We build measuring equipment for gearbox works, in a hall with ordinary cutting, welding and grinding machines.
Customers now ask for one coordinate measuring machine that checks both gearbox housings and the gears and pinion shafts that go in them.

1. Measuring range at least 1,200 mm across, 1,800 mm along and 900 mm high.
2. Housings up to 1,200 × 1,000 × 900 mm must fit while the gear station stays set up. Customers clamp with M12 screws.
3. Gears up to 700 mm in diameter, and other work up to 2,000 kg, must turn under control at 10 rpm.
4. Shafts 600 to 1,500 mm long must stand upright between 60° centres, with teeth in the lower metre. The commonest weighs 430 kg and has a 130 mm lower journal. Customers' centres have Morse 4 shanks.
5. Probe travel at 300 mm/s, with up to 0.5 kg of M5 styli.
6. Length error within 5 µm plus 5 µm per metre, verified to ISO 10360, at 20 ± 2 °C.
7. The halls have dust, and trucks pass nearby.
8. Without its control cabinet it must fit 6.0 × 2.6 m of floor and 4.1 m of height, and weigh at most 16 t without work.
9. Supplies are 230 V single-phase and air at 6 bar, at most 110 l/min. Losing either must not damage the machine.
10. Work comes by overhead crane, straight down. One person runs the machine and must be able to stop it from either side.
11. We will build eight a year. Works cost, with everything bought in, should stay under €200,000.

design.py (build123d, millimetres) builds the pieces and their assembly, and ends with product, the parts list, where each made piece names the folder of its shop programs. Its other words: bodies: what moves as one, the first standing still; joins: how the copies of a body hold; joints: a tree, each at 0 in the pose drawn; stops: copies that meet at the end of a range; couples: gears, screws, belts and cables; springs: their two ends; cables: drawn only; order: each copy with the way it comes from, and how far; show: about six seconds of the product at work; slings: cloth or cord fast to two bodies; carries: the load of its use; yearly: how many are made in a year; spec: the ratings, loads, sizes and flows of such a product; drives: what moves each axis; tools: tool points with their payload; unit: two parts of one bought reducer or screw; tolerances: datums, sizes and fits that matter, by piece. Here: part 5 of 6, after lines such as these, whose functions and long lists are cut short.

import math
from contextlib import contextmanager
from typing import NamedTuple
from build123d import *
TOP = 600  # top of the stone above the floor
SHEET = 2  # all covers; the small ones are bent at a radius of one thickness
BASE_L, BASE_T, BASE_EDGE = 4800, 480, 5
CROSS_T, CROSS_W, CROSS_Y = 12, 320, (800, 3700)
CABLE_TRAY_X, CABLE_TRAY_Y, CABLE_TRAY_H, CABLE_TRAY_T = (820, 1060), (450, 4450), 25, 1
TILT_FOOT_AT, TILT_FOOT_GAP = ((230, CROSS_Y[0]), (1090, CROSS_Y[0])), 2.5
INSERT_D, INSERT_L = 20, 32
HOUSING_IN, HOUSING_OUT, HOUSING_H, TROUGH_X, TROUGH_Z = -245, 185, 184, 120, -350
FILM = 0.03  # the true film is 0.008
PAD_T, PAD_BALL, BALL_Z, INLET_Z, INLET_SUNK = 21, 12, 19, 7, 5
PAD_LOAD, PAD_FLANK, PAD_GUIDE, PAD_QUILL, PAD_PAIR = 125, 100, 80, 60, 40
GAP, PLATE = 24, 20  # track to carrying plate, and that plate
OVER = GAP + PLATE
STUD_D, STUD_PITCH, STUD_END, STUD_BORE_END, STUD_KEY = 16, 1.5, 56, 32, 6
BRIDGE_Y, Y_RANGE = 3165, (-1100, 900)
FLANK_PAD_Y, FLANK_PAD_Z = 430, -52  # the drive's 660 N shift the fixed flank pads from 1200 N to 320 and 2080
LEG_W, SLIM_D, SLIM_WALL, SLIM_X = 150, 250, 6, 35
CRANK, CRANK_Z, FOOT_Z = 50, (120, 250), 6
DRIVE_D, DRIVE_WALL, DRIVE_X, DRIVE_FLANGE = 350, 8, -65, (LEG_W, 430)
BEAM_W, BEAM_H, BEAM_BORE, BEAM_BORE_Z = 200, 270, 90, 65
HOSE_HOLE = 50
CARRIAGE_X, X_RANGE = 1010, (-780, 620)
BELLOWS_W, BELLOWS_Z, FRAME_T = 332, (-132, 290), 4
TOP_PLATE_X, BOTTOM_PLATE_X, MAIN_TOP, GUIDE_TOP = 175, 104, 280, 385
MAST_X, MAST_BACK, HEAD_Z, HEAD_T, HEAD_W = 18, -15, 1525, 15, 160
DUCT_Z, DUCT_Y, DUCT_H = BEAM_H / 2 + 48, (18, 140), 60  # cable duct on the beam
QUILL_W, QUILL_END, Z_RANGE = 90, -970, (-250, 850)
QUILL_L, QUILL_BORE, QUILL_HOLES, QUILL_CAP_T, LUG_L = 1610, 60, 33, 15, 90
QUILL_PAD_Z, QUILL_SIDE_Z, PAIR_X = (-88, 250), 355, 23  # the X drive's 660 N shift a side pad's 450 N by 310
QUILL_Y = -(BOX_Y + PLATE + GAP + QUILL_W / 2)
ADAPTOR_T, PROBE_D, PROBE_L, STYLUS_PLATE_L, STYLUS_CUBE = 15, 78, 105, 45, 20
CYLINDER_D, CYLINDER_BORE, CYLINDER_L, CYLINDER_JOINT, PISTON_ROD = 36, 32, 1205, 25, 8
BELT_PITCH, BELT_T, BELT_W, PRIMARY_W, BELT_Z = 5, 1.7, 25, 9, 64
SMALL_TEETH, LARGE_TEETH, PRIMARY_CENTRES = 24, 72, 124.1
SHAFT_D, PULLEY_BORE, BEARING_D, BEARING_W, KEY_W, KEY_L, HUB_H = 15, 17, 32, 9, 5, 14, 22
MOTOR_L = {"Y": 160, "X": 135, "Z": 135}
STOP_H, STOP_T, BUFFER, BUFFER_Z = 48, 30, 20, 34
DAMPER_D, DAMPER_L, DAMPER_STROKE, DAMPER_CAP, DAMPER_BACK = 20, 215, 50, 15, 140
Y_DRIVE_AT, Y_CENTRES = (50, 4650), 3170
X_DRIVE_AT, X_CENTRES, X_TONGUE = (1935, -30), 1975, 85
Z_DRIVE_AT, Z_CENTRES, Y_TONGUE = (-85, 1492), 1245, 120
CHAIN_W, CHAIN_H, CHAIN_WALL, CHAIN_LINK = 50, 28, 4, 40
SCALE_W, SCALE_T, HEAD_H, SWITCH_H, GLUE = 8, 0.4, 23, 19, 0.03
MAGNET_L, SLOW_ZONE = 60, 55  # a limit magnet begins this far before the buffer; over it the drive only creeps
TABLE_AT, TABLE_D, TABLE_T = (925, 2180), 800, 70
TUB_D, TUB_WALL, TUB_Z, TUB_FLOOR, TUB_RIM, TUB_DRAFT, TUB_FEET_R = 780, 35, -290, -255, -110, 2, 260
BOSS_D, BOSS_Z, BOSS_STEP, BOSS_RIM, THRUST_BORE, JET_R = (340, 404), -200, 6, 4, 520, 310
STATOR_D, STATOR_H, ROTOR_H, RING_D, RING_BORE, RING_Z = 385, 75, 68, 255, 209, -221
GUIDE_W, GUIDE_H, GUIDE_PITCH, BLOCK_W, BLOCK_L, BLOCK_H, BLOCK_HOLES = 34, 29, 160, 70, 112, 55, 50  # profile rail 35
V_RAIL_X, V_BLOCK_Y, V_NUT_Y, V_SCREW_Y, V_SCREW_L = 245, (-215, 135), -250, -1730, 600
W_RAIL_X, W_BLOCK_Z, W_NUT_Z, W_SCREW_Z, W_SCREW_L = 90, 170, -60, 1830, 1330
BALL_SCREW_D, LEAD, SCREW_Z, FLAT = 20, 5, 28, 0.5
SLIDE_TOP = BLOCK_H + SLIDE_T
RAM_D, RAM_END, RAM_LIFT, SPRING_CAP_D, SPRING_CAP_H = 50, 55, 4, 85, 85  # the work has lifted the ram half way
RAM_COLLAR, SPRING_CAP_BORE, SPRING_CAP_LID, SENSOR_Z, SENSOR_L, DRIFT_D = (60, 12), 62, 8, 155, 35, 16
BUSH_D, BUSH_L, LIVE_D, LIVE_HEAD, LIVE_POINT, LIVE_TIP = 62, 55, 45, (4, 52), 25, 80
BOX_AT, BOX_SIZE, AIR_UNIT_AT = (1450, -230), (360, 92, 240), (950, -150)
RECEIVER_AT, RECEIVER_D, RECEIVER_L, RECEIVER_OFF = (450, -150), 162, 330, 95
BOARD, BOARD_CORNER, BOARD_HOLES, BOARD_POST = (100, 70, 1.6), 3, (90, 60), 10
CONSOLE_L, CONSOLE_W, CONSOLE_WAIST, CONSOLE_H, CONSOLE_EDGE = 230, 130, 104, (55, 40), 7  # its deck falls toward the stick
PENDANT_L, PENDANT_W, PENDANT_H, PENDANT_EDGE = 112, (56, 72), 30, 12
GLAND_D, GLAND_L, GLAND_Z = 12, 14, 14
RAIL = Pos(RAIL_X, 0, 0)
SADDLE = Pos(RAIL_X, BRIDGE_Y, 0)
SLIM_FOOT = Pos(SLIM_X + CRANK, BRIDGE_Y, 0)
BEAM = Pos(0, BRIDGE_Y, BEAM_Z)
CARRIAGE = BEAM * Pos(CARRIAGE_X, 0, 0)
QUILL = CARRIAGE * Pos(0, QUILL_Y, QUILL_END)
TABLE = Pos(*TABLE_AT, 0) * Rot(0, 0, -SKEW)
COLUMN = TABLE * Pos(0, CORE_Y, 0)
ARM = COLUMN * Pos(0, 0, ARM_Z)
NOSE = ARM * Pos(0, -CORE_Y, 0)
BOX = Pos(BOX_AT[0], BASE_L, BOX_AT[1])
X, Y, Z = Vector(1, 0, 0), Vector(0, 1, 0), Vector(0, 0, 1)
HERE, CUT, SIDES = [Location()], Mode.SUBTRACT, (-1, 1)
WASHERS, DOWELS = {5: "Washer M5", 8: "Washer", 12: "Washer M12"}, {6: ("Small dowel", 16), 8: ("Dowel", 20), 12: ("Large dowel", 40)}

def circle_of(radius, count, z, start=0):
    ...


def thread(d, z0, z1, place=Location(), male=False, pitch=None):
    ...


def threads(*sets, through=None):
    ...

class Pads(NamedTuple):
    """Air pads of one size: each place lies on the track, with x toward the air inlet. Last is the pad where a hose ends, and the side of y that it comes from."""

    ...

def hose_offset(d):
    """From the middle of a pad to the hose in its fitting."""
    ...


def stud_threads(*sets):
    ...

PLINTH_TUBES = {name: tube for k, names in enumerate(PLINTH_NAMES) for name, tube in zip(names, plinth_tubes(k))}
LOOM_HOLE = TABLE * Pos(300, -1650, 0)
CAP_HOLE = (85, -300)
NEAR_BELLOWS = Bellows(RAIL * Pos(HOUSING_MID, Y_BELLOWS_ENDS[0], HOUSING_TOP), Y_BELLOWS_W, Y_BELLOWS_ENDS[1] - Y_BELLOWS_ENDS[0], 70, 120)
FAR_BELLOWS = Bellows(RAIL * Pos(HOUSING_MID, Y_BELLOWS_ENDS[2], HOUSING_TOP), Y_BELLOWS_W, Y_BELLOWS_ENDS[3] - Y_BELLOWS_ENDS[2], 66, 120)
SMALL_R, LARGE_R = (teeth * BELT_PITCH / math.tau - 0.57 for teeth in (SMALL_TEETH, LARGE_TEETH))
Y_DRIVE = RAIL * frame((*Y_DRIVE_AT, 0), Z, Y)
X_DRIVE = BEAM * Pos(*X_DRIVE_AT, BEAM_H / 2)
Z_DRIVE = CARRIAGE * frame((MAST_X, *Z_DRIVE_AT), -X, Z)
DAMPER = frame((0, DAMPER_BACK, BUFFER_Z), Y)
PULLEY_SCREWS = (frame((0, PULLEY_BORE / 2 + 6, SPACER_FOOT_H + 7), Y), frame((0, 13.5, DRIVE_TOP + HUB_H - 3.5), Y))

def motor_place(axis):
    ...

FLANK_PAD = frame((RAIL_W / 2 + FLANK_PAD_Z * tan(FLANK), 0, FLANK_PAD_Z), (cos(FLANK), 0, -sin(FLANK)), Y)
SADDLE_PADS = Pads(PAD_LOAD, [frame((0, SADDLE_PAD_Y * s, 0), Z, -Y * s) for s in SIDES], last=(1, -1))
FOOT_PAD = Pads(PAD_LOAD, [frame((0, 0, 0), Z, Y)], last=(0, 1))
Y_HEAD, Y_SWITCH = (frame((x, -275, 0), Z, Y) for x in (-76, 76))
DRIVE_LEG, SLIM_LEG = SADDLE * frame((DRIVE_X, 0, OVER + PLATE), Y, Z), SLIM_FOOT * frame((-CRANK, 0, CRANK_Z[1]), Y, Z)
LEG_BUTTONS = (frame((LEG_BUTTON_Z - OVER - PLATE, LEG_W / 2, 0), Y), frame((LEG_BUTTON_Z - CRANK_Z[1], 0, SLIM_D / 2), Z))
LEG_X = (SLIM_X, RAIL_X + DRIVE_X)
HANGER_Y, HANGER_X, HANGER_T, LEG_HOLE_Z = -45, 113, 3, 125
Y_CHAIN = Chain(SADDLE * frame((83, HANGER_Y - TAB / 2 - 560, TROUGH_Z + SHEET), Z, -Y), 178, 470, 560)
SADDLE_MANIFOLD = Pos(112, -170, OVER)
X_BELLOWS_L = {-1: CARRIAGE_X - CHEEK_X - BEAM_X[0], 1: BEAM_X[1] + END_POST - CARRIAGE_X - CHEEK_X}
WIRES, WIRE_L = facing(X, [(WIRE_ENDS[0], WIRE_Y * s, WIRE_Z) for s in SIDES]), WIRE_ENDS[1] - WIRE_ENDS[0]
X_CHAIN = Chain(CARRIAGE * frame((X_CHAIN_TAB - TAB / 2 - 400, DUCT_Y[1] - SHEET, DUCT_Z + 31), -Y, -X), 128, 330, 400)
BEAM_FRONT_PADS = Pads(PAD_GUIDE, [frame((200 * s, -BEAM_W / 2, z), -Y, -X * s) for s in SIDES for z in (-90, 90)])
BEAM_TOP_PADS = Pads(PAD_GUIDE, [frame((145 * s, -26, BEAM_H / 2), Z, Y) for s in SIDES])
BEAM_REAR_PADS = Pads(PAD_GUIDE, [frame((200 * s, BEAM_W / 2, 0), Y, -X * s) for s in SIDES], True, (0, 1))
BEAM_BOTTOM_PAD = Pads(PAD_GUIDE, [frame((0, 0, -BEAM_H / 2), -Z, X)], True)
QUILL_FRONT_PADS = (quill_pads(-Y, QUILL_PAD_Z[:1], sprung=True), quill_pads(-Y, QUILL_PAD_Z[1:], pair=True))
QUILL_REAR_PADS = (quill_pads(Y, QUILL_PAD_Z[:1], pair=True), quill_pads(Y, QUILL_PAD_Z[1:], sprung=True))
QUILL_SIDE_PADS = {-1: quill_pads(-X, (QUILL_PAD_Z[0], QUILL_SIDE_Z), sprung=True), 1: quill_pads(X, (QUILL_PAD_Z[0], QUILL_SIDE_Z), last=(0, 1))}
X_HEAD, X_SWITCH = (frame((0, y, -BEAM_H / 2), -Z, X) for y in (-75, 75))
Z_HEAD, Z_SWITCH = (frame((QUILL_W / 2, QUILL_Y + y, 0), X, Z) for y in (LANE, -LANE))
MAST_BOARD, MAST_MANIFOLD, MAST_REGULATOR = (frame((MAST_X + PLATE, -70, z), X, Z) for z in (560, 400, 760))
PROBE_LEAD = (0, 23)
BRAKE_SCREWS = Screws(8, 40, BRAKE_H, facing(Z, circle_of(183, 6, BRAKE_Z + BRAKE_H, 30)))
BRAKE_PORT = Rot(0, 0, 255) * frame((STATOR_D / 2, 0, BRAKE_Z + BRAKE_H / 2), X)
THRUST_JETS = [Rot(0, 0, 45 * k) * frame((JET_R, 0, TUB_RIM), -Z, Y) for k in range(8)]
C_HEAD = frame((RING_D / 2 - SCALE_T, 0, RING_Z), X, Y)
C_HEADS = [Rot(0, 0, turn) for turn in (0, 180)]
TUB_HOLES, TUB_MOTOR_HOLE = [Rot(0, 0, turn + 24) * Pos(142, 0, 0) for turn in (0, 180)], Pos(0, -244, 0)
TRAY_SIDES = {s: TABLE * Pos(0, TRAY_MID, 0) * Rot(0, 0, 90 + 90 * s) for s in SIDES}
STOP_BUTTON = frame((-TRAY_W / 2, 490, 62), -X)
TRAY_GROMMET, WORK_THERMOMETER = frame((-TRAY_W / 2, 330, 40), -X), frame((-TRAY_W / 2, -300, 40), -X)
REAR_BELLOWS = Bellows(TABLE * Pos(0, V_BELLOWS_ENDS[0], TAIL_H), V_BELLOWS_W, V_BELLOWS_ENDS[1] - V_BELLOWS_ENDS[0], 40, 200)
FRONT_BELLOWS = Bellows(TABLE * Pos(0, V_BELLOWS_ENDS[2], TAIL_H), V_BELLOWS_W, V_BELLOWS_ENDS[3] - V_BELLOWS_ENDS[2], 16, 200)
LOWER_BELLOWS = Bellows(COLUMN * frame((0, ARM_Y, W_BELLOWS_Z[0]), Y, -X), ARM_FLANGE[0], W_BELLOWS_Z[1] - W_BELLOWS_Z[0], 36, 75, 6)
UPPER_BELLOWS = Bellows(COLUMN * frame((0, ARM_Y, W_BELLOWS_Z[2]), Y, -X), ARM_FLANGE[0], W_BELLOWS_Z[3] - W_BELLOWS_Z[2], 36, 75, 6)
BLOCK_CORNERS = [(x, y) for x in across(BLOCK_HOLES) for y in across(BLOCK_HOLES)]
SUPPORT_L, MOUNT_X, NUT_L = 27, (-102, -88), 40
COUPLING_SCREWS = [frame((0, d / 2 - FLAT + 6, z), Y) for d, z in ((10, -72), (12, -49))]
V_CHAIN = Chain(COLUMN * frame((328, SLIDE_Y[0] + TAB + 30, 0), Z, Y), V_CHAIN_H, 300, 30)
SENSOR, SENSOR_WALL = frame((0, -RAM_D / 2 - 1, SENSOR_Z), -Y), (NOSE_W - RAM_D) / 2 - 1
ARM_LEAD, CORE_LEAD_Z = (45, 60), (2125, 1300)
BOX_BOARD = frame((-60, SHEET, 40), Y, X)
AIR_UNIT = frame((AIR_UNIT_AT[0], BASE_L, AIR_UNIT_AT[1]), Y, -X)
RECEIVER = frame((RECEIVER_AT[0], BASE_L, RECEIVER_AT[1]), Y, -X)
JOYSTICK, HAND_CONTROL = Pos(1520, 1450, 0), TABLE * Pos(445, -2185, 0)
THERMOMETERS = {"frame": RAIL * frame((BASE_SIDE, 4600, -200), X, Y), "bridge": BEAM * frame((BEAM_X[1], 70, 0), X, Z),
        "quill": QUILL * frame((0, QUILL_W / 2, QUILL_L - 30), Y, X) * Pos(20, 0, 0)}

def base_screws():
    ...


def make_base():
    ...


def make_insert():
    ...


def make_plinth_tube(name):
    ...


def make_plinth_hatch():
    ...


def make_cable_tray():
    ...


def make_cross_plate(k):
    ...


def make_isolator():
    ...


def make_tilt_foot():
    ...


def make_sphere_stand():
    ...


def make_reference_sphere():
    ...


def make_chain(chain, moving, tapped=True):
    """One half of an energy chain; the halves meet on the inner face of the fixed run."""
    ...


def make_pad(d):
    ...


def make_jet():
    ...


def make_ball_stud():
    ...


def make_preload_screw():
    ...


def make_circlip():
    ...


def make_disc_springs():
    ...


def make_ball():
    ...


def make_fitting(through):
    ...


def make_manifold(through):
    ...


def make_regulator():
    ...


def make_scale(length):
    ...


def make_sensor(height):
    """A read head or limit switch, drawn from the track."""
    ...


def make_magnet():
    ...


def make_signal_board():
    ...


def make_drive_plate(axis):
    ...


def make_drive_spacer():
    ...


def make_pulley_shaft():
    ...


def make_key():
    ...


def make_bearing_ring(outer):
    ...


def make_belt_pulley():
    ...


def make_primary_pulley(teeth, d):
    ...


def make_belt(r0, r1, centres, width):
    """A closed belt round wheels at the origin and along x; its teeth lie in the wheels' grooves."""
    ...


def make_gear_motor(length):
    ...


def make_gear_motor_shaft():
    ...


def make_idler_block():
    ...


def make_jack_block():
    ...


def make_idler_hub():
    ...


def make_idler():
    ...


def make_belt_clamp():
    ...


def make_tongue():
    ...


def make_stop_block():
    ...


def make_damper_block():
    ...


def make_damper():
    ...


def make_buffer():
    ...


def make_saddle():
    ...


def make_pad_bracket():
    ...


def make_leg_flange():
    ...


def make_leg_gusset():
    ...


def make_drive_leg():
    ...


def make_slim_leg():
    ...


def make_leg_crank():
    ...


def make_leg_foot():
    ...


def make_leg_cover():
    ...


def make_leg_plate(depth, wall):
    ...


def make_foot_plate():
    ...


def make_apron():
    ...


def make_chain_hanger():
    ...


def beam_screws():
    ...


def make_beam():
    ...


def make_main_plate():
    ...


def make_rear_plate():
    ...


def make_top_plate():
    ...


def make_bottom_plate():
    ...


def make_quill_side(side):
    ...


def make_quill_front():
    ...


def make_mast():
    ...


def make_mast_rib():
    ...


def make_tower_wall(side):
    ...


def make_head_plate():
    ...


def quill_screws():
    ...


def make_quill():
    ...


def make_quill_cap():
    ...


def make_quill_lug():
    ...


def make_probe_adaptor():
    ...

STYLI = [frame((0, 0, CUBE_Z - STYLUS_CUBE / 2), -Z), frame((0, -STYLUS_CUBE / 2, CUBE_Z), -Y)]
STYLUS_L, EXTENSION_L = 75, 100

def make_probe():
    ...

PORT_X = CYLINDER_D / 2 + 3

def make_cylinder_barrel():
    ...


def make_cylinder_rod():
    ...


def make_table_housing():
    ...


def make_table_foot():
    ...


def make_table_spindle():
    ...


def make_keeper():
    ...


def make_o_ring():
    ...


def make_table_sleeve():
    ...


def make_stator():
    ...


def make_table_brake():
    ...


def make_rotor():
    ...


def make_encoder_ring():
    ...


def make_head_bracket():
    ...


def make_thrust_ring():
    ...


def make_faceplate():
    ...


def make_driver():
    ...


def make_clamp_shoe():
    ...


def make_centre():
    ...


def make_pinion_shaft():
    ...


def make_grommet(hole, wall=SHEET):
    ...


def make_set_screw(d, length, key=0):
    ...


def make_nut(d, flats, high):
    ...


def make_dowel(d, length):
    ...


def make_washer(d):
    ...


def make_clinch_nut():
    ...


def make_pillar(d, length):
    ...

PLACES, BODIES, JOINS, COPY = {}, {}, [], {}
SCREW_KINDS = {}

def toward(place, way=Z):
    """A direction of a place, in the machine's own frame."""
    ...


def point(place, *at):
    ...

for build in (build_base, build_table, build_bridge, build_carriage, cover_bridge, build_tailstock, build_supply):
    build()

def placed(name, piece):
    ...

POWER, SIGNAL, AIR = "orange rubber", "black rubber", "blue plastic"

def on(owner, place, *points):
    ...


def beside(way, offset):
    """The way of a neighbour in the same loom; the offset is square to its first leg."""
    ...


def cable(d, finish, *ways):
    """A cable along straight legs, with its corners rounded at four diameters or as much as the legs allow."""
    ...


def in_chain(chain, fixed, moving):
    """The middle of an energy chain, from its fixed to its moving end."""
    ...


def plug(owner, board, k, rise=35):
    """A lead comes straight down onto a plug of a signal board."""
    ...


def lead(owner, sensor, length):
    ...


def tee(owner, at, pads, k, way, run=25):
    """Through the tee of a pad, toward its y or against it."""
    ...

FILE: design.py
def wire_bridge():
    x, z = CAP_HOLE
    into_trough = on("frame", BOX, (150, 48, -50), (260, 48, -50)) + on("frame", RAIL, (-50, BASE_L + 75, z), (x, BASE_L + 75, z), (x, 4650, z),
            (83, 4500, TROUGH_Z + 17))
    to_saddle = into_trough + in_chain(Y_CHAIN, "frame", "bridge") + on("bridge", SADDLE, (83, 25, -185), (128, 25, -90))
    up_the_leg = on("bridge", SADDLE, (128, 25, 10), (110, 0, LEG_HOLE_Z), (DRIVE_X, 0, LEG_HOLE_Z))
    to_beam_end = to_saddle + up_the_leg + on("bridge", BEAM, (LEG_X[1], 0, -BEAM_BORE_Z), (2050, 0, -BEAM_BORE_Z), (2050, 123, 20))
    to_duct = on("bridge", BEAM, (2050, 123, DUCT_Z + 31))
    to_tower = to_duct + in_chain(X_CHAIN, "bridge", "carriage") + on("carriage", CARRIAGE, (200, 25, DUCT_Z + 31), (200, 25, 300), (85, 25, 340))
    whole = to_beam_end + to_tower

    def trunk(u, v, first=0, last=None):
        return beside(whole, (0, u, v))[first:last]

    motors = {axis: at * motor_place(axis) for axis, at in zip("YXZ", (Y_DRIVE, X_DRIVE, Z_DRIVE))}
    board, mast = BOX * BOX_BOARD, CARRIAGE * MAST_BOARD
    cable(8, POWER, on("frame", BOX, (95, 48, -104), (95, 48, -59)), trunk(0, -9, 1, 4), on("frame", RAIL, (CAP_HOLE[0], 4745, CAP_HOLE[1] - 9)),
            on("frame", motors["Y"], (37, 0, -255), (37, 0, -205)))
    cable(8, POWER, on("frame", BOX, (80, 39, -104), (80, 39, -54)), trunk(-9, -4.5, 0, len(to_beam_end)),
            on("bridge", motors["X"], (85, 150, -167), (85, 0, -167), (44, 0, -167)))
    cable(8, POWER, on("frame", BOX, (80, 57, -104), (80, 57, -54)), trunk(9, -4.5), on("carriage", CARRIAGE, (80, 100, 500)),
            on("carriage", motors["Z"], (37, 68, -167), (37, 11, -167)))
    cable(8, SIGNAL, plug("frame", board, "trunk", 45)[::-1], on("frame", BOX, (60, 50, -45)), trunk(0, 4.5), on("carriage", CARRIAGE, (100, -60, 480)),
            plug("carriage", mast, "trunk", 60))
    cable(8, SIGNAL, on("frame", BOX, (-60, 48, -104), (-60, 60, -30)), plug("frame", board, "cabinet", 50))
    cable(8, SIGNAL, on("frame", BOX, (60, 39, -104), (60, 39, -45.5)), trunk(-9, 4.5), on("carriage", CARRIAGE, (104, -45, 470)),
            plug("carriage", mast, "counters", 58))
    cable(8, SIGNAL, on("frame", BOX, (-45, 48, -104), (-45, 75, -30)), plug("frame", board, "counters", 65))

    # The stop buttons of both legs lie in one loop
    drive, slim = DRIVE_LEG * LEG_BUTTONS[0], SLIM_LEG * LEG_BUTTONS[1]
    *loop, (_, corner) = trunk(8, 3, 0, len(to_saddle) + len(up_the_leg))
    cable(4, SIGNAL, on("frame", BOX, (45, 56, -104), (45, 56, -47)), loop, [("bridge", corner + X * 37)], on("bridge", drive, (-60, 0, -38), (-9.5, 0, -38)))
    link = [(LEG_X[1] + 10, 18, -400), (LEG_X[1] + 10, 18, -BEAM_BORE_Z - 25), (SLIM_X, 14, -BEAM_BORE_Z - 25), (SLIM_X, 14, -400)]
    cable(4, SIGNAL, on("bridge", drive, (9.5, 0, -38), (60, 0, -38)), on("bridge", BEAM, *link), on("bridge", slim, (60, 0, -38), (9.5, 0, -38)))
    for sensor, k, u, y, in_grommet in ((Y_HEAD, "head 1", -15, -95, (-6, 12)), (Y_SWITCH, "switch 1", 15.5, -105, (13, 5))):
        under = lead("bridge", SADDLE * sensor, 247 + y) + on("bridge", SADDLE, (138, y, GAP - 9), (138, y + 40, -60), (138, 45, -120), (83 + u, 45, -185))
        cable(4, SIGNAL, under, trunk(u, 4, 4, len(to_saddle) - 1)[::-1], trunk(*in_grommet, 0, 4)[::-1], plug("frame", board, k))
    cable(3, SIGNAL, on("frame", THERMOMETERS["frame"], (15, 0, 3), (60, 0, 3)), trunk(2, 13, 0, 5)[::-1], plug("frame", board, "thermometer 1"))
    cable(3, SIGNAL, on("bridge", THERMOMETERS["bridge"], (15, 0, 3), (35, 0, 3), (70, -45, 40)), trunk(8, 3, len(to_beam_end)),
            on("carriage", CARRIAGE, (90, -60, 440)), plug("carriage", mast, "thermometer 1"))

    # The heads and switches of X and Z, the probe and the quill's thermometer
    for sensor, k, x, y in ((X_HEAD, "head 1", 60, -115), (X_SWITCH, "switch 1", 72, -109)):
        front = on("carriage", CARRIAGE, (x, y, -150), (x, y, x + 78), (x + 125, y, x + 78), (x + 125, y, 300), (90, y, 380))
        cable(4, SIGNAL, lead("carriage", CARRIAGE * sensor, x - 28), front, plug("carriage", mast, k))
    for sensor, k in ((Z_HEAD, "head 2"), (Z_SWITCH, "switch 2")):
        cable(4, SIGNAL, lead("carriage", CARRIAGE * sensor, GUIDE_TOP - 15), on("carriage", CARRIAGE, (62, -125, GUIDE_TOP + 30)), plug("carriage", mast, k))
    to_probe = [(*PROBE_LEAD, QUILL_L + 29), (*PROBE_LEAD, -ADAPTOR_T - 14)]
    to_thermometer = [(50, 48, QUILL_L + 29), (50, 48, QUILL_L - 30), (35, 48, QUILL_L - 30)]
    for k, x, d, end in (("head 3", 100, 4, to_probe), ("thermometer 2", 107, 3, to_thermometer)):
        loop = on("carriage", CARRIAGE, (x, -120, 700), (x, -120, 1000), (x, -152, 1000), (x, -152, 420), (x, -190, 420))
        cable(d, SIGNAL, plug("carriage", mast, k, 42)[::-1], loop, on("quill", QUILL, (x, *end[0][1:]), *end))

    # Air: from the receiver one hose feeds the saddle's manifold and goes on to the mast's
    end = RECEIVER_L / 2
    cable(8, AIR, on("frame", AIR_UNIT, (115, 0, 36), (180, 0, 36)), on("frame", RECEIVER, (-end - 55, 0, RECEIVER_OFF), (10 - end, 0, RECEIVER_OFF)))
    outlet = on("frame", RECEIVER, (end - 10, 0, RECEIVER_OFF), (end + 60, 0, RECEIVER_OFF), (end + 60, -260, 75)) + on("frame", AIR_UNIT, (-900, -260, 75))
    cable(8, AIR, outlet, trunk(0, -4.5, 3, len(to_saddle)),
            on("bridge", SADDLE, (135, -60, OVER + 10), (112, -120, OVER + 10), (112, -215, OVER + 10), (112, -215, LEG_HOLE_Z + 15),
            (100, 0, LEG_HOLE_Z + 15)), trunk(0, -4.5, len(to_saddle) + 2), on("carriage", CARRIAGE * MAST_MANIFOLD, (0, -60, 10), (0, -2, 10)))
    outlets = [on("bridge", SADDLE * SADDLE_MANIFOLD, (x, 0, 12), (x, 0, 50)) for x in (-15, 0, 15)]
    cable(4, AIR, outlets[2], on("bridge", SADDLE, (140, -110, 94), (140, -110, INLET_Z), (60, -130, INLET_Z)), tee("bridge", SADDLE, SADDLE_PADS, 0, 1),
            tee("bridge", SADDLE, SADDLE_PADS, 1, 1)[:1], tee("bridge", SADDLE, SADDLE_PADS, 1, 1, 0)[1:])
    flanks = [on("bridge", SADDLE * Rot(0, 0, 90 - 90 * x) * Pos(0, y * (FLANK_PAD_Y - hose_offset(PAD_FLANK)), 0) * FLANK_PAD,
            *[(0, run * y, INLET_Z + FILM) for run in (-28, 28)]) for x in (1, -1) for y in SIDES]
    cable(4, AIR, outlets[1], on("bridge", SADDLE, (120, -112, 94), (120, -112, -20)), *flanks[:2], on("bridge", SADDLE, (108, 280, 14), (-108, 280, 14)),
            flanks[2], flanks[3][:1], [(flanks[3][0][0], (flanks[3][0][1] + flanks[3][1][1]) / 2)])
    across_beam = on("bridge", SADDLE, (97, -15, LEG_HOLE_Z - 8), (DRIVE_X - 18, -12, LEG_HOLE_Z - 8)) + on("bridge", BEAM,
            (LEG_X[1] - 18, -8, -BEAM_BORE_Z - 20), (SLIM_X, 0, -BEAM_BORE_Z - 20))
    down_the_leg = on("bridge", SLIM_FOOT, (-CRANK, 0, CRANK_Z[1]), (-20, 92, CRANK_Z[0]), (0, 92, 90), (0, 92, 19), (-32, 92, INLET_Z),
            *[(x, hose_offset(PAD_LOAD), INLET_Z + FILM) for x in (-32, 0)])
    cable(4, AIR, outlets[0], across_beam, down_the_leg)

    outlets = [on("carriage", CARRIAGE * MAST_MANIFOLD, (x, 0, 12), (x, 0, 45)) for x in (-15, 0, 15)]
    beside_pad = hose_offset(PAD_GUIDE)
    x, y, z = 200 - beside_pad, BEAM_W / 2 + INLET_Z + FILM, BEAM_H / 2 + INLET_Z + FILM
    round_the_beam = [(205, -y, 290), (205, -y, 145), (x, -y, 125), (x, -y, -118), (-x, -y, -118), (-x, -y, z + 6), (-191, -y, z + 6), (-191, beside_pad - 26, z),
            (191, beside_pad - 26, z), (191, y, z + 6), (x, y, z + 6)]
    cable(4, AIR, outlets[0], on("carriage", CARRIAGE, *round_the_beam, (x, y, -100), (beside_pad, y, -100), (beside_pad, y, -z - 1),
            (beside_pad, 40, -z), (beside_pad, -52, -z), (-60, -52, -z), (-60, y, -z), (-60, y, -80), (-x, y, -80), (-x, y, 0)))
    q, single, pair = QUILL_W / 2 + INLET_Z + FILM, hose_offset(PAD_QUILL), hose_offset(PAD_PAIR)
    side, (low, high) = QUILL_SIDE_Z - single, QUILL_PAD_Z
    upper = [(q, 110, side + 25), (q, 70, side), (q, -q, side), (q, -q, high - pair), (-q, -q, high - pair), (-q, -q, side), (-q, q, side),
            (-q, q, high - single), (46, q, high - single)]
    round_the_quill = [*upper, (46, q, low + pair), (-q, q, low + pair), (-q, 25, low + single), (-q, -q, low + single), (q, -q, low + single), (q, 0, low + single)]
    cable(4, AIR, outlets[1], on("carriage", CARRIAGE * Pos(0, QUILL_Y, 0), *round_the_quill))
    regulator = CARRIAGE * MAST_REGULATOR
    cable(4, AIR, outlets[2], on("carriage", regulator, (-320, -48, 35), (-100, -48, 10), (0, -48, 10), (0, -2, 10)))
    cable(4, AIR, on("carriage", regulator, (0, 2, 10), (0, 62, 10)),
            on("carriage", CARRIAGE * Pos(0, QUILL_Y, HEAD_Z), (55, 0, -125), (55, 0, -10), (PORT_X, 0, -10), (PORT_X, 0, 10 - CYLINDER_L)))


def wire_table_and_tailstock():
    board, under = BOX * BOX_BOARD, -BASE_T - 10
    out_of_box = on("frame", BOX, (-150, 48, -50), (-250, 48, -50))

    def tray(lane, end):
        """Along the tray under the stone, where the cables lie side by side."""
        return on("frame", Location(), *[(TABLE_AT[0] + lane, y, CROSS_T + CABLE_TRAY_T + 5 - TOP) for y in (CABLE_TRAY_Y[1] + 40, end)])

    def loom(u, v, lane, end=TABLE_AT[1] + 450):
        """Out of the box, down, and in over the plinth."""
        x = TABLE_AT[0] + lane + 200
        return beside(out_of_box, (0, u, v)) + on("frame", Location(), (x, BASE_L + 48 + u, under), (x, BASE_L - 170, under)) + tray(lane, end)

    def hose(x, lane):
        """Down from a port of the air unit, and in over the plinth."""
        return on("frame", AIR_UNIT, (x, -10, 36), (x, under - AIR_UNIT_AT[1], 36), (x, under - AIR_UNIT_AT[1], -170)) + tray(lane, TABLE_AT[1] + 450)

    def socket(x, y, v):
        return on("frame", BOX, (x, 48 + y, -104), (x, 48 + y, v - 50))

    def pocket(x, y):
        return on("frame", TABLE, (x, y + 150, under), (x, y, under), (x, y, TUB_Z - 11))

    cable(10, POWER, socket(-80, 0, -9), loom(0, -9, 0), pocket(0, -25),
            on("frame", TABLE, (0, -250, TUB_Z - 11), (0, -250, BOSS_Z + 10), (0, -STATOR_D / 2, BOSS_Z + 10)))
    for s, turn, k in zip(SIDES[::-1], C_HEADS, ("head 2", "head 3")):
        hole = (turn * TUB_HOLES[0]).position
        inside = on("frame", TABLE, (hole.X, hole.Y, TUB_Z - 11), (hole.X, hole.Y, RING_Z)) + lead("frame", TABLE * turn * C_HEAD, 10)[::-1]
        cable(4, SIGNAL, plug("frame", board, k)[::-1], loom(5 * s, 9, 20 * s), pocket(28 * s, 12 * s), inside)
    ring = [station for k in range(-1, 7) for station in on("frame", TABLE * THRUST_JETS[k], (-25, 0, 11), (25 if k < 6 else 0, 0, 11))]
    spindle = on("frame", TABLE, (-32, 100, under), (-32, 0, under), (-32, 0, TUB_FLOOR - 21), (32, 0, TUB_FLOOR - 21), (32, -20, TUB_Z - 11),
            (8, -252, TUB_Z - 11), (8, -252, -200), (130, -275, TUB_RIM - 11))
    cable(4, AIR, hose(105, -80), spindle, ring)
    cable(4, AIR, hose(85, -60), pocket(-14, -30), on("frame", TABLE, (-10, -248, TUB_Z - 11), (-10, -248, -180)),
            on("frame", TABLE * BRAKE_PORT, (0, 0, 50), (0, 0, -10)))
    for x, u in ((104, 3), (0, -3)):  # the pressure switch and the brake's valve
        cable(4, SIGNAL, socket(-50 + x / 8, u, 13), beside(out_of_box, (0, u, 13)),
                on("frame", AIR_UNIT, (-240, 110, 48 + u), (x, 110, 36 + u), (x, 85, 36), (x, 58, 36)))

    def riser(x, y, z):
        return on("frame", LOOM_HOLE, (x + 30, y + 60, under - 30), (x, y, under - 30), (x, y, z))

    cable(6, POWER, socket(-95, -9, -2), loom(-9, -2, 60, 700), riser(-10, -10, 22),
            on("frame", TABLE, (290, -2035, 22), (-80, -2035, SCREW_Z), (-80, V_SCREW_Y - 234, SCREW_Z), (-33, V_SCREW_Y - 234, SCREW_Z)))
    cable(4, SIGNAL, socket(-105, 9, 4), loom(11, 5, 90, 700), riser(10, -10, 6), on("frame", TABLE, (345, -1810, 6)),
            on("frame", TRAY_SIDES[1] * STOP_BUTTON, (0, 0, -85), (0, 0, -45)))
    to_core = on("frame", TABLE, (328, -1560, CHAIN_H / 2 + 1)) + in_chain(V_CHAIN, "frame", "column") + on("column", COLUMN,
            (328, -360, SLIDE_TOP - CHAIN_H / 2 - 1), (130, -360, 42), (130, -120, 42), (30, 0, 42), (30, 0, 600))
    to_motor = on("column", COLUMN, (0, 0, CORE_LEAD_Z[0]), (0, 195, CORE_LEAD_Z[0]), (-65, 195, CORE_LEAD_Z[0]), (-75, 178, W_SCREW_Z + 234),
            (-33, 178, W_SCREW_Z + 234))
    # The arm's motor lead is bought for bends of five diameters, 30; the chain bends at 33
    cable(6, POWER, socket(-95, 9, -2), loom(9, -2, 70, 700), riser(-10, 10, CHAIN_H / 2 + 1), beside(to_core, toward(TABLE, -6 * X)), to_motor)
    loop = on("column", COLUMN, (30, 0, CORE_LEAD_Z[1]), (178, 0, CORE_LEAD_Z[1]), (178, 0, 850), (178, 192, 850))
    to_nose = on("arm", ARM, (178, 192, ARM_LEAD[1]), (ARM_LEAD[0], 190, ARM_LEAD[1]), (ARM_LEAD[0], 300, ARM_LEAD[1])) + on("arm", NOSE * SENSOR,
            (0, 0, 150), (0, 0, SENSOR_L))
    cable(4, SIGNAL, plug("frame", board, "switch 3")[::-1], loom(-11, 5, 80, 700), riser(10, 10, CHAIN_H / 2 + 1),
            beside(to_core, toward(TABLE, 6 * X)), loop, to_nose)
    cable(3, SIGNAL, plug("frame", board, "thermometer 2")[::-1], loom(0, 0, 100, 700), riser(0, 0, 6), on("frame", LOOM_HOLE, (75, 0, 6)),
            on("frame", TRAY_SIDES[1] * TRAY_GROMMET, (0, 0, -45), (0, 0, 25)), on("frame", TRAY_SIDES[1] * WORK_THERMOMETER, (80, 0, 3), (15, 0, 3)))

    # The cords of both controls hang over the edge of the stone; the console's stands in a loop beside it
    over_edge = on("frame", TABLE, (410, -1600, under - 30), (520, -1600, under), (668, -1600, under), (668, -1600, 3), (540, -1660, 3))
    gland = PENDANT_L / 2 + GLAND_L
    cable(5, SIGNAL, socket(-35, -4, 4), loom(-4, 4, 110, 620), over_edge,
            on("frame", HAND_CONTROL, (0, gland + 90, 3), (0, gland + 30, GLAND_Z - 3), (0, gland, GLAND_Z - 3)))
    bow = [(80, y, z) for y, z in ((50, under), (-155, under), (-155, 35), (-105, 95), (-25, 115), (70, 100), (150, 60))]
    gland = CONSOLE_L / 2 + GLAND_L
    cable(5, "grey rubber", socket(-28, 4, 4), loom(4, 4, 120, 1750),
            on("frame", JOYSTICK, (-460, 180, under - 30), *bow, (55, gland + 70, 25), (0, gland + 60, GLAND_Z), (0, gland, GLAND_Z)))


wire_bridge()
wire_table_and_tailstock()


# ================================================================ what each piece is
TEAL, WHITE, BLACK, STONE = "#1f9590 paint", "#e3e5da paint", "black plastic", "#55584f plastic"
STEEL, SHEET_STEEL, ALLOY, SHEET_ALLOY = "mild steel S235", "steel DC01", "aluminium 6061-T6", "aluminium 5052-H32"
MADE = [
    (STEEL, TEAL, [*PLINTH_TUBES, "Front cross plate", "Rear cross plate", "Wall post", "Arm flange", "Arm side", "Arm floor", "Arm end", "Arm roof",
            "Arm lip"]),
    (STEEL, WHITE, ["Leg flange", "Leg gusset", "Drive leg", "Drive leg plate", "Leg foot", "Leg crank", "Slim leg", "Leg plate"]),
    (STEEL, "grey paint", ["Core flange", "Column core", "Rail bed"]),
    (STEEL, "blackened steel", ["Saddle", "Foot plate", "Column slide", "Arm slide", "Jack block", "Damper block"]),
    ("structural steel S355", "steel", ["Faceplate"]),
    ("structural steel S355", "chrome", ["Thrust ring"]),
    ("steel C45", "steel", ["Driver", "Pulley shaft"]),
    ("steel C45", "nickel", ["Table spindle", "Keeper", "Nose"]),
    ("case-hardening steel 16MnCr5", "steel", ["Ram"]),
    ("free-cutting steel 11SMnPb30", "blackened steel", ["Tilt foot", "Table foot", "Sphere stand"]),
    ("stainless steel 303", "stainless steel", ["Insert", "Ball stud", "Preload screw", "Pad 125"]),
    ("tool steel O1", "steel", ["Centre"]),
    ("spring steel", "steel", ["Ram spring"]),
    ("cast iron", "grey paint", ["Table housing"]),
    ("cast iron", "steel", ["Table sleeve"]),
    (ALLOY, "dark grey anodised aluminium", ["Pad 100", "Pad 80", "Pad 60", "Pad 40"]),
    (ALLOY, "black anodised aluminium", ["Probe adaptor"]),
    (ALLOY, TEAL, ["Beam end cap"]),
    (ALLOY, "aluminium", ["Head bracket", "Pad bracket", "Tongue", "Belt clamp", "Drive spacer", "Drive plate", "Z drive plate", "Idler block",
            "Stop block", "Main plate", "Rear plate", "Top plate", "Bottom plate", "Left quill side", "Right quill side", "Quill front", "Mast",
            "Mast rib", "Head plate", "Quill cap", "Quill lug", "Nut housing", "Motor mount", "Bellows bar", "Spring cap"]),
    (SHEET_ALLOY, "aluminium", ["Chain hanger", "Chain angle", "Cable duct", "Front tower wall", "Rear tower wall"]),
    (SHEET_ALLOY, "black anodised aluminium", ["Bellows frame"]),
    ("brass C360", "brass", ["Clamp shoe"]),
    (SHEET_ALLOY, TEAL, ["Left cheek", "Right cheek"]),
    (SHEET_ALLOY, WHITE, ["Front cover", "Rear cover", "Hood spigot", "Carriage pan", "Tower half", "Tower lid"]),
    (SHEET_STEEL, TEAL, ["Plinth hatch", "Inner wall", "Outer wall", "Near housing cap", "Far housing cap", "Apron", "Terminal box", "Box lid"]),
    (SHEET_STEEL, WHITE, ["Leg cover", "Left tray wall", "Right tray wall", "Tray end", "Foot cover", "Left hood half", "Right hood half", "Hood lid"]),
    ("FR4", "green plastic", ["Signal board"]),
]

PLANNED_THREADS = {
    "Ball stud": [thread(STUD_D, STUD_END, PAD_T + 1, male=True, pitch=STUD_PITCH)],
    "Preload screw": [thread(STUD_D, STUD_END, PAD_T + 1, male=True, pitch=STUD_PITCH)],
    "Saddle": stud_threads(SADDLE_PADS),
    "Foot plate": stud_threads(FOOT_PAD),
    "Pad bracket": stud_threads(Pads(PAD_FLANK, [FLANK_PAD])),
    "Main plate": stud_threads(BEAM_FRONT_PADS, *QUILL_REAR_PADS),
    "Rear plate": stud_threads(BEAM_REAR_PADS),
    "Top plate": stud_threads(BEAM_TOP_PADS),
    "Bottom plate": stud_threads(BEAM_BOTTOM_PAD),
    "Left quill side": stud_threads(QUILL_SIDE_PADS[-1]),
    "Right quill side": stud_threads(QUILL_SIDE_PADS[1]),
    "Quill front": stud_threads(*QUILL_FRONT_PADS),
    "Tilt foot": [thread(20, 1, 50, male=True)],
    "Front cross plate": [thread(20, CROSS_T, 0, Pos(x, 0, 0)) for x, y in TILT_FOOT_AT],
    "Sphere stand": [thread(12, -18, -4, male=True)],
    "Insert": [thread(12, 0, -INSERT_L)],
    "Nose": [thread(12, 0, SENSOR_WALL, SENSOR, pitch=1)],
    "Drive leg": [thread(22, 0, -DRIVE_WALL, LEG_BUTTONS[0], pitch=1.5)],
    "Slim leg": [thread(22, 0, -SLIM_WALL, LEG_BUTTONS[1], pitch=1.5)],
    "Damper block": [thread(DAMPER_D, -DAMPER_BACK - BUFFER, -DAMPER_BACK - BUFFER - STOP_T, DAMPER, pitch=1.5)],
}


def unit(name, finish, material, grams=None, tapped=(), **more):
    return {"bought": name, "finish": finish, "material": material, **({"grams": grams} if grams else {}),
            **({"threads": list(tapped)} if tapped else {}), **more}


def holes(d, z0, z1, points):
    return [thread(d, z0, z1, Pos(*at)) for at in points]


SENSOR_HOLES = holes(4, GAP, GAP - 12, [(x, 0, 0) for x in (-14, 14)])
GEAR_MOTORS = {"Y": ("400 W with 24 V brake of 0.7 N m", 5, 3000), "X": ("200 W with 24 V brake of 0.7 N m", 5, 2600),
        "Z": ("200 W with 24 V brake of 1.3 N m", 5, 2600)}
CHAINS = {"Y": Y_CHAIN, "X": X_CHAIN, "V": V_CHAIN}
FLAT_BELLOWS = {"Near": NEAR_BELLOWS, "Far": FAR_BELLOWS, "Rear": REAR_BELLOWS, "Front": FRONT_BELLOWS, "Lower": LOWER_BELLOWS, "Upper": UPPER_BELLOWS}
SCREW_MOTOR = "servo gear motor 48 V 100 W, planetary 5:1, with 24 V brake and absolute encoder"
BALL_SCREWS = {axis: f"ball screw 20 x 5, {length} long, with flanged nut" for axis, length in (("V", V_SCREW_L), ("W", W_SCREW_L))}
BOUGHT = {
    "Base": unit("granite base with dovetail guide, DIN 876 grade 00", STONE, "granite", 12_000_000, threads(*base_screws())),
    "Beam": unit("granite guide beam 200 x 270, bored, DIN 876 grade 000", "black plastic", "granite", 262_000, threads(*beam_screws())),
    "Quill": unit("granite quill 90 x 90, bored, DIN 876 grade 000", "black plastic", "granite", 25_400, threads(*quill_screws())),
    "Pinion shaft": unit("helical pinion shaft, the work", "#4a4638 steel", "steel", 430_000, prop=True),
    "Isolator": unit("levelling vibration isolator 220, 10000 kg", "dark grey paint", "steel", 16_000),
    "Reference sphere": unit("reference sphere 25 on M8 stem", "black plastic", "ceramic", 45, [thread(8, -10, 0, male=True)]),
    **{name: unit(f"push-in {name.lower()} M5 for 4 mm hose", "blue plastic", "brass", 6, [thread(5, -4, 0, male=True)]) for name in ("Tee", "Elbow")},
    "Jet": unit("air bearing jet insert 2 x 3, orifice 0.2", "brass", "brass"),
    "Manifold": unit("push-in manifold, 8 mm through, three outlets 4 mm", "aluminium", "aluminium", 65),
    "End manifold": unit("push-in manifold, inlet 8 mm, three outlets 4 mm", "aluminium", "aluminium", 65),
    "Regulator": unit("precision pressure regulator 0.1 to 8 bar, 4 mm ports", "grey paint", "aluminium", 200),
    "Air unit": unit("air service unit: valve, check valve, two filters, membrane dryer, regulator, gauge, pressure switch 24 V, solenoid valve 24 V",
            "grey paint", "aluminium", 2300),
    "Air receiver": unit("air receiver 5 l, 16 bar", "stainless steel", "stainless steel", 3000),
    "Circlip": unit("retaining ring for bores, DIN 472 26 x 1.2", "blackened steel", "spring steel", flexible=True),
    "Disc springs": unit("stack of 12 disc springs 12 x 6.2 x 0.6 nested in threes, 8.6 free, 1200 N fitted", "blackened steel", "spring steel", 5),
    "Light springs": unit("stack of 10 disc springs 12 x 6.2 x 0.6 nested in twos on a shim, 8.35 free, 450 N fitted", "blackened steel", "spring steel", 4),
    "Read head": unit("absolute optical read head 5 V 0.25 A, 0.1 micrometre", "aluminium", "aluminium", 40, SENSOR_HOLES),
    "Limit switch": unit("magnetic limit switch 24 V 10 mA", BLACK, "plastic", 25, SENSOR_HOLES),
    "Limit magnet": unit(f"limit magnet {MAGNET_L} x 12 x 3, self-adhesive", "black plastic", "ferrite", 10),
    "Thermometer": unit("Pt100 surface temperature sensor, class AA, 4 wires", "aluminium", "aluminium", 9),
    "Work thermometer": unit("Pt100 surface temperature sensor, class AA, 4 wires, with holding magnet and coiled lead", "aluminium", "aluminium", 15),
    **{f"{axis} scale": unit(f"steel tape scale 8 x {high - low + 40}, self-adhesive", "gold", "stainless steel")
            for axis, (low, high) in zip("XYZ", (X_RANGE, Y_RANGE, Z_RANGE))},
    "Encoder ring": unit("angle encoder ring 255", "stainless steel", "stainless steel", 1300),
    "Stator": unit("frameless torque motor 385, 48 V 18 A, 200 N m", "grey paint", "steel", 24_000, threads(BRAKE_SCREWS)),
    "Rotor": unit("frameless torque motor 385, 48 V 18 A, 200 N m", "steel", "steel", 10_200),
    "Table brake": unit("spring-applied rim brake for a hub of 290, 400 N m, opened by air at 4 bar", "blackened steel", "steel", 9000),
    **{f"{axis} motor": unit(f"servo gear motor 48 V {power}, planetary {ratio}:1, with encoder", "black paint", "steel", grams,
            holes(5, 0, -12, circle_of(26, 4, 0, 45))) for axis, (power, ratio, grams) in GEAR_MOTORS.items()},
    **{f"{axis} motor shaft": unit(f"servo gear motor 48 V {power}, planetary {ratio}:1, with encoder", "steel", "steel", 90)
            for axis, (power, ratio, grams) in GEAR_MOTORS.items()},
    "Screw motor": unit(SCREW_MOTOR, "black paint", "steel", 1100, holes(4, MOUNT_X[0], MOUNT_X[0] - 8, circle_of(17, 4, 0, 45))),
    "Screw motor shaft": unit(SCREW_MOTOR, "steel", "steel", 35),
    "Belt pulley": unit("timing pulley HTD 24-5M-25, bore 17 with keyway", "aluminium", "aluminium", 95, [thread(4, 0.5, -6, PULLEY_SCREWS[0])]),
    "Large pulley": unit("timing pulley HTD 72-5M-09, bore 15 with keyway", "aluminium", "aluminium", 380, [thread(4, 1.5, -6, PULLEY_SCREWS[1])]),
    "Motor pulley": unit("timing pulley HTD 24-5M-09, bore 14 with keyway", "aluminium", "aluminium", 50, [thread(4, 1.5, -6.5, PULLEY_SCREWS[1])]),
    "Idler": unit("toothed idler HTD 24-5M-25 on ball bearings", "aluminium", "aluminium", 85),
    "Idler hub": unit("toothed idler HTD 24-5M-25 on ball bearings", "steel", "steel", 25),
    "Primary belt": unit("timing belt HTD 500-5M-09", "black rubber", "rubber"),
    **{f"{axis} belt": unit(f"open timing belt HTD 5M-25 with steel cords, {2 * centres + SMALL_TEETH * BELT_PITCH} long", "black rubber", "rubber")
            for axis, centres in zip("XYZ", (X_CENTRES, Y_CENTRES, Z_CENTRES))},
    "Key": unit("parallel key DIN 6885 A 5 x 5 x 14", "steel", "steel"),
    "Damper": unit(f"hydraulic shock absorber M20 x 1.5, stroke {DAMPER_STROKE}, 60 J", "blackened steel", "steel", 350,
            [thread(DAMPER_D, -DAMPER_L, -DAMPER_CAP - DAMPER_STROKE, male=True, pitch=1.5)]),
    "Cable tray": unit("cable tray 240 x 25, 4000 long", "zinc steel", "steel"),
    "Ram bush": unit(f"ball guide bush {RAM_D} x {BUSH_D} x {BUSH_L}, preloaded", "steel", "steel", 380),
    **{name: unit("live centre, Morse 4, 60 degrees, run-out 0.002", "steel", "steel") for name in ("Live centre", "Live point")},
    "Buffer": unit("rubber buffer 20 x 20 with M6 stud", "black rubber", "rubber", 12, [thread(6, -10, 0, male=True)]),
    **{f"{axis} chain": unit(f"energy chain 50 x 28, {axis} axis", BLACK, "PA6", tapped=[] if axis == "V" else holes(5, 0, 6, chain.tab(False)))
            for axis, chain in CHAINS.items()},
    **{f"{axis} chain end": unit(f"energy chain 50 x 28, {axis} axis", BLACK, "PA6", tapped=holes(5, 0, -6, chain.tab(True)))
            for axis, chain in CHAINS.items()},
    **{f"{name} bellows": unit(f"folded way cover {bellows.width:g} wide, {bellows.folds} folds", BLACK, "fabric") for name, bellows in FLAT_BELLOWS.items()},
    **{f"{name} bellows": unit(f"folded way cover, U section {BELLOWS_W} wide, {X_BELLOWS_L[side]} long", BLACK, "fabric")
            for name, side in zip(("Left", "Right"), SIDES)},
    "Guide wire": unit(f"wire rope 2 with swaged M4 ends, {WIRE_L + 12} long", "stainless steel", "stainless steel", 45,
            [thread(4, z, z + 20, male=True) for z in (-6, WIRE_L - 14)]),
    "Cylinder barrel": unit("low-friction air cylinder with ball joints, bore 32, stroke 1120", "aluminium", "aluminium", 800, [thread(8, 0, -18)]),
    "Cylinder rod": unit("low-friction air cylinder with ball joints, bore 32, stroke 1120", "chrome", "steel", 750, [thread(8, -ADAPTOR_T - 10, 4, male=True)]),
    "Probe": unit("measuring probe head, three axes, 5 V 0.3 A, with holding magnet of 50 N", "black paint", "aluminium", 1200),
    "Stylus plate": unit("stylus changing plate with M5 cube", "black paint", "steel", 320, [thread(5, 0, -7, place) for place in STYLI]),
    "Stylus": unit("stylus M5, 75 long, ruby ball 6", "steel", "steel", 17, [thread(5, -6, 0, male=True)]),
    "Stylus extension": unit(f"stylus extension M5, 11 x {EXTENSION_L}", "steel", "steel", 75,
            [thread(5, -6, 0, male=True), thread(5, EXTENSION_L, EXTENSION_L - 7)]),
    **{f"{axis} rail": unit("profile rail guide, size 35", "steel", "steel") for axis in "VW"},
    "Guide block": unit("profile rail guide, size 35", "steel", "steel", 1500, holes(8, BLOCK_H, BLOCK_H - 13, [(x, y, 0) for x, y in BLOCK_CORNERS])),
    **{f"{axis} ball screw": unit(name, "steel", "steel", tapped=[thread(SHAFT_D, -40, -SUPPORT_L, male=True, pitch=1)]) for axis, name in BALL_SCREWS.items()},
    **{f"{axis} ball nut": unit(name, "steel", "steel") for axis, name in BALL_SCREWS.items()},
    "Shaft nut": unit("self-locking shaft nut M15 x 1", "blackened steel", "steel", tapped=[thread(SHAFT_D, 0, -8, pitch=1)]),
    "Screw support": unit("screw support unit 15 with angular contact bearings", "blackened steel", "steel", 450),
    "Support ring": unit("screw support unit 15 with angular contact bearings", "steel", "steel", 70),
    "Coupling": unit("beam coupling 10 / 12, 10 N m", "aluminium", "aluminium", 55, [thread(4, 3, -6, place) for place in COUPLING_SCREWS]),
    "Proximity switch": unit("inductive proximity switch M12, 24 V 10 mA", "nickel", "brass", 25, [thread(12, 0, SENSOR_L, male=True, pitch=1)]),
    "Switch nut": unit("lock nut M12 x 1", "nickel", "brass", tapped=[thread(12, 0, 4, pitch=1)]),
    "Stop button": unit("emergency stop button 22, two break contacts 24 V", "red plastic", "plastic", 50, [thread(22, -14, -SHEET, male=True, pitch=1.5)]),
    "Lock ring": unit("lock nut M22 x 1.5", BLACK, "plastic", tapped=[thread(22, 0, 6, pitch=1.5)]),
    "Socket": unit("heavy-duty socket 16 B, keyed, with power and signal modules", "grey paint", "aluminium", 260),
    "Grommet": unit("cable grommet 40", "black rubber", "rubber"),
    "Cap grommet": unit("cable grommet 50", "black rubber", "rubber"),
    "Leg grommet": unit("cable grommet 50 for a wall of 8", "black rubber", "rubber"),
    "Small grommet": unit("cable grommet 10", "black rubber", "rubber"),
    "Joystick": unit("joystick console 24 V with emergency stop", "#454743 plastic", "plastic", 1300),
    "Hand control": unit("hand control 24 V with enabling switch and emergency stop", BLACK, "plastic", 280),
    "Board post": unit("hexagon spacer M3 x 10, male and female", "brass", "brass",
            tapped=[thread(3, -6, 0, male=True), thread(3, BOARD_POST, BOARD_POST - 6)]),
    **{name: unit(f"hexagon spacer M6 x {name[7:]}, male and female", "zinc steel", "steel",
            tapped=[thread(6, -10, 0, male=True), thread(6, int(name[7:]), int(name[7:]) - 10)]) for name in PLACES if name.startswith("Pillar")},
}
STANDARD = {
    "Nut M20": "ISO4032 M20", "Nut M8": "ISO4032 M8", "Wire nut": "ISO10511 M4", "Clinch nut": "CLINCH M4",
    "Lock nut": "ISO4035 M16x1.5", "Damper nut": "ISO4035 M20x1.5", "Ball": "BALL 12", "Standoff": "STANDOFF M3x12", "O-ring": "ORING 127x2",
    **{f"Set screw {size}": f"ISO4026 {size}" for size in ("M4x6", "M6x30", "M12x40")},
    **{name: f"ISO7089 M{d}" for d, name in WASHERS.items()},
    **{name: f"ISO2338 {d}x{length}" for d, (name, length) in DOWELS.items()},
    "Bearing outer": "BEARING 6002", "Bearing inner": "BEARING 6002",
    **{name: f"{'ISO4762' if kind == 'Screw' else 'ISO7380'} M{d}x{length:g}" for name, (kind, d, length) in SCREW_KINDS.items()},
}
PIECES = {
    **{name: {"folder": name.lower().replace(" ", "_"), "material": material, "finish": finish,
            **({"threads": PLANNED_THREADS[name]} if name in PLANNED_THREADS else {})} for material, finish, names in MADE for name in names},
    **BOUGHT,
    **{name: {"bought": size} for name, size in STANDARD.items()},
}


# ================================================================ how it moves
def joint(name, kind, fixed, moves, place, axis=Z, **more):
    return {"name": name, "type": kind, "on": fixed, "moves": moves, "at": point(place), "axis": toward(place, axis), **more}


def wheels(axis, fixed, drive, centres):
    places = {"shaft": drive, "motor": drive * motor_place(axis), "idler": drive * Pos(-centres, 0, 0)}
    return [joint(f"{axis} {name}", "hinge", fixed, f"{axis} {name}", place) for name, place in places.items()]


def belts(axis):
    """The pulley turns once in 120 mm; the motor's pulley three times as often."""
    return [
        {"follows": f"{axis} shaft", "drive": axis, "ratio": 360 / (SMALL_TEETH * BELT_PITCH), "between": [COPY[axis, "pulley"], COPY[axis, "tongue"]],
                "belt": COPY[axis, "belt"]},
        {"follows": f"{axis} idler", "drive": f"{axis} shaft", "between": [COPY[axis, "idler"], COPY[axis, "pulley"]], "belt": COPY[axis, "belt"]},
        {"follows": f"{axis} motor", "drive": f"{axis} shaft", "between": [COPY[axis, "small"], COPY[axis, "large"]], "belt": COPY[axis, "primary"]},
    ]


def stops(axis, ends, buffers, *strikers):
    return [{"joint": axis, "at": end, "between": [striker, buffer]} for end, striker, buffer in zip(ends, strikers * 2, buffers)]


def block_at(place):
    return f"Guide block-{1 + min(range(8), key=lambda k: (PLACES['Guide block'][k].position - Vector(point(place))).length)}"


if __name__ == "__main__":
    assembly = Compound(children=[
        *placed("Plinth front", make_plinth_tube("Plinth front")),  # Plinth front
        *placed("Plinth skew side", make_plinth_tube("Plinth skew side")),  # Plinth skew side
        *placed("Plinth skew rear", make_plinth_tube("Plinth skew rear")),  # Plinth skew rear
        *placed("Plinth step", make_plinth_tube("Plinth step")),  # Plinth step
        *placed("Plinth right side", make_plinth_tube("Plinth right side")),  # Plinth right side
        *placed("Plinth right rear", make_plinth_tube("Plinth right rear")),  # Plinth right rear
        *placed("Plinth back", make_plinth_tube("Plinth back")),  # Plinth back
        *placed("Plinth left rear", make_plinth_tube("Plinth left rear")),  # Plinth left rear
        *placed("Plinth left side", make_plinth_tube("Plinth left side")),  # Plinth left side
        *placed("Plinth left front", make_plinth_tube("Plinth left front")),  # Plinth left front
        *placed("Front cross plate", make_cross_plate(0)),  # Front cross plate
        *placed("Rear cross plate", make_cross_plate(1)),  # Rear cross plate
        *placed("Cable tray", make_cable_tray()),  # Cable tray
        *placed("Isolator", make_isolator()),  # Isolator
        *placed("Tilt foot", make_tilt_foot()),  # Tilt foot
        *placed("Nut M20", make_nut(20, 30, 18)),  # Nut M20
        *placed("Base", make_base()),  # Base
        *placed("Plinth hatch", make_plinth_hatch()),  # Plinth hatch
        *placed("Insert", make_insert()),  # Insert
        *placed("Sphere stand", make_sphere_stand()),  # Sphere stand
        *placed("Reference sphere", make_reference_sphere()),  # Reference sphere
        *placed("Table foot", make_table_foot()),  # Table foot
        *placed("Table housing", make_table_housing()),  # Table housing
        *placed("Table spindle", make_table_spindle()),  # Table spindle
        *placed("Jet", make_jet()),  # Jet
        *placed("Tee", make_fitting(True)),  # Tee
        *placed("Small dowel", make_dowel(6, 16)),  # Small dowel
        *placed("Head bracket", make_head_bracket()),  # Head bracket
        *placed("Read head", make_sensor(HEAD_H)),  # Read head
        *placed("Stator", make_stator()),  # Stator
        *placed("Table sleeve", make_table_sleeve()),  # Table sleeve
        *placed("Rotor", make_rotor()),  # Rotor
        *placed("Encoder ring", make_encoder_ring()),  # Encoder ring
        *placed("Table brake", make_table_brake()),  # Table brake
        *placed("Keeper", make_keeper()),  # Keeper
        *placed("O-ring", make_o_ring()),  # O-ring
        *placed("Thrust ring", make_thrust_ring()),  # Thrust ring
        *placed("Elbow", make_fitting(False)),  # Elbow
        *placed("Faceplate", make_faceplate()),  # Faceplate
        *placed("Driver", make_driver()),  # Driver
        *placed("Centre", make_centre()),  # Centre
        *placed("Set screw M12x40", make_set_screw(12, 40, 6)),  # Set screw M12x40
        *placed("Clamp shoe", make_clamp_shoe()),  # Clamp shoe
        *placed("Pinion shaft", make_pinion_shaft()),  # Pinion shaft
        *placed("Y scale", make_scale(Y_RANGE[1] - Y_RANGE[0] + 40)),  # Y scale
        *placed("Limit magnet", make_magnet()),  # Limit magnet
        *placed("Saddle", make_saddle()),  # Saddle
        *placed("Ball stud", make_ball_stud()),  # Ball stud
        *placed("Lock nut", make_nut(STUD_D, 24, 8)),  # Lock nut
        *placed("Pad 125", make_pad(PAD_LOAD)),  # Pad 125
        *placed("Circlip", make_circlip()),  # Circlip
        *placed("Limit switch", make_sensor(SWITCH_H)),  # Limit switch
        *placed("Pad bracket", make_pad_bracket()),  # Pad bracket
        *placed("Preload screw", make_preload_screw()),  # Preload screw
        *placed("Disc springs", make_disc_springs()),  # Disc springs
        *placed("Ball", make_ball()),  # Ball
        *placed("Pad 100", make_pad(PAD_FLANK)),  # Pad 100
        *placed("Pad 80", make_pad(PAD_GUIDE)),  # Pad 80
        *placed("Leg flange", make_leg_flange()),  # Leg flange
        *placed("Drive leg", make_drive_leg()),  # Drive leg
        *placed("Drive leg plate", make_leg_plate(DRIVE_D, DRIVE_WALL)),  # Drive leg plate
        *placed("Leg gusset", make_leg_gusset()),  # Leg gusset
        *placed("Leg grommet", make_grommet(HOSE_HOLE, DRIVE_WALL)),  # Leg grommet
        *placed("Manifold", make_manifold(True)),  # Manifold
        *placed("Y chain", make_chain(Y_CHAIN, False)),  # Y chain
        *placed("Y chain end", make_chain(Y_CHAIN, True)),  # Y chain end
        *placed("Chain hanger", make_chain_hanger()),  # Chain hanger
        *placed("Tongue", make_tongue()),  # Tongue
        *placed("Drive spacer", make_drive_spacer()),  # Drive spacer
        *placed("Drive plate", make_drive_plate("Y")),  # Drive plate
        *placed("Bearing outer", make_bearing_ring(True)),  # Bearing outer
        *placed("Bearing inner", make_bearing_ring(False)),  # Bearing inner
        *placed("Pulley shaft", make_pulley_shaft()),  # Pulley shaft
        *placed("Key", make_key()),  # Key
        *placed("Belt pulley", make_belt_pulley()),  # Belt pulley
        *placed("Set screw M4x6", make_set_screw(4, 6, 2)),  # Set screw M4x6
        *placed("Y motor", make_gear_motor(MOTOR_L["Y"])),  # Y motor
        *placed("Y motor shaft", make_gear_motor_shaft()),  # Y motor shaft
        *placed("Large pulley", make_primary_pulley(LARGE_TEETH, SHAFT_D)),  # Large pulley
        *placed("Motor pulley", make_primary_pulley(SMALL_TEETH, 14)),  # Motor pulley
        *placed("Primary belt", make_belt(LARGE_R, SMALL_R, PRIMARY_CENTRES, PRIMARY_W)),  # Primary belt
        *placed("Idler block", make_idler_block()),  # Idler block
        *placed("Washer M5", make_washer(5)),  # Washer M5
        *placed("Washer", make_washer(8)),  # Washer
        *placed("Washer M12", make_washer(12)),  # Washer M12
        *placed("Idler hub", make_idler_hub()),  # Idler hub
        *placed("Idler", make_idler()),  # Idler
        *placed("Jack block", make_jack_block()),  # Jack block
        *placed("Set screw M6x30", make_set_screw(6, 30, 3)),  # Set screw M6x30
        *placed("Y belt", make_belt(SMALL_R, SMALL_R, Y_CENTRES, BELT_W)),  # Y belt
        *placed("Belt clamp", make_belt_clamp()),  # Belt clamp
        *placed("Damper block", make_damper_block()),  # Damper block
        *placed("Damper", make_damper()),  # Damper
        *placed("Damper nut", make_nut(DAMPER_D, 30, 10)),  # Damper nut
        *placed("Stop block", make_stop_block()),  # Stop block
        *placed("Buffer", make_buffer()),  # Buffer
        *placed("Apron", make_apron()),  # Apron
        *placed("Clinch nut", make_clinch_nut()),  # Clinch nut
        *placed("Leg foot", make_leg_foot()),  # Leg foot
        *placed("Leg plate", make_leg_plate(SLIM_D, SLIM_WALL)),  # Leg plate
        *placed("Leg crank", make_leg_crank()),  # Leg crank
        *placed("Slim leg", make_slim_leg()),  # Slim leg
        *placed("Foot plate", make_foot_plate()),  # Foot plate
        *placed("Leg cover", make_leg_cover()),  # Leg cover
        *placed("Large dowel", make_dowel(12, 40)),  # Large dowel
        *placed("Beam", make_beam()),  # Beam
        *placed("X scale", make_scale(X_RANGE[1] - X_RANGE[0] + 40)),  # X scale
        *placed("Main plate", make_main_plate()),  # Main plate
        *placed("Light springs", make_disc_springs()),  # Light springs
        *placed("Pad 60", make_pad(PAD_QUILL)),  # Pad 60
        *placed("Pad 40", make_pad(PAD_PAIR)),  # Pad 40
        *placed("Top plate", make_top_plate()),  # Top plate
        *placed("Mast", make_mast()),  # Mast
        *placed("Mast rib", make_mast_rib()),  # Mast rib
        *placed("Dowel", make_dowel(8, 20)),  # Dowel
        *placed("Left quill side", make_quill_side(-1)),  # Left quill side
        *placed("Right quill side", make_quill_side(1)),  # Right quill side
        *placed("Quill front", make_quill_front()),  # Quill front
        *placed("Rear plate", make_rear_plate()),  # Rear plate
        *placed("Bottom plate", make_bottom_plate()),  # Bottom plate
        *placed("Quill", make_quill()),  # Quill
        *placed("Z scale", make_scale(Z_RANGE[1] - Z_RANGE[0] + 40)),  # Z scale
        *placed("Quill cap", make_quill_cap()),  # Quill cap
        *placed("Quill lug", make_quill_lug()),  # Quill lug
        *placed("Z drive plate", make_drive_plate("Z")),  # Z drive plate
        *placed("Z motor", make_gear_motor(MOTOR_L["Z"])),  # Z motor
        *placed("Z motor shaft", make_gear_motor_shaft()),  # Z motor shaft
        *placed("Z belt", make_belt(SMALL_R, SMALL_R, Z_CENTRES, BELT_W)),  # Z belt
        *placed("Cylinder barrel", make_cylinder_barrel()),  # Cylinder barrel
        *placed("Cylinder rod", make_cylinder_rod()),  # Cylinder rod
        *placed("Front tower wall", make_tower_wall(-1)),  # Front tower wall
        *placed("Rear tower wall", make_tower_wall(1)),  # Rear tower wall
        *placed("Head plate", make_head_plate()),  # Head plate
        *placed("End manifold", make_manifold(False)),  # End manifold
        *placed("Regulator", make_regulator()),  # Regulator
        *placed("Board post", make_pillar(3, BOARD_POST)),  # Board post
        *placed("Signal board", make_signal_board()),  # Signal board
        *placed("Probe adaptor", make_probe_adaptor()),  # Probe adaptor
        *placed("Nut M8", make_nut(8, 13, 6.8)),  # Nut M8
        *placed("Probe", make_probe()),  # Probe
        *placed("X motor", make_gear_motor(MOTOR_L["X"])),  # X motor
        *placed("X motor shaft", make_gear_motor_shaft()),  # X motor shaft
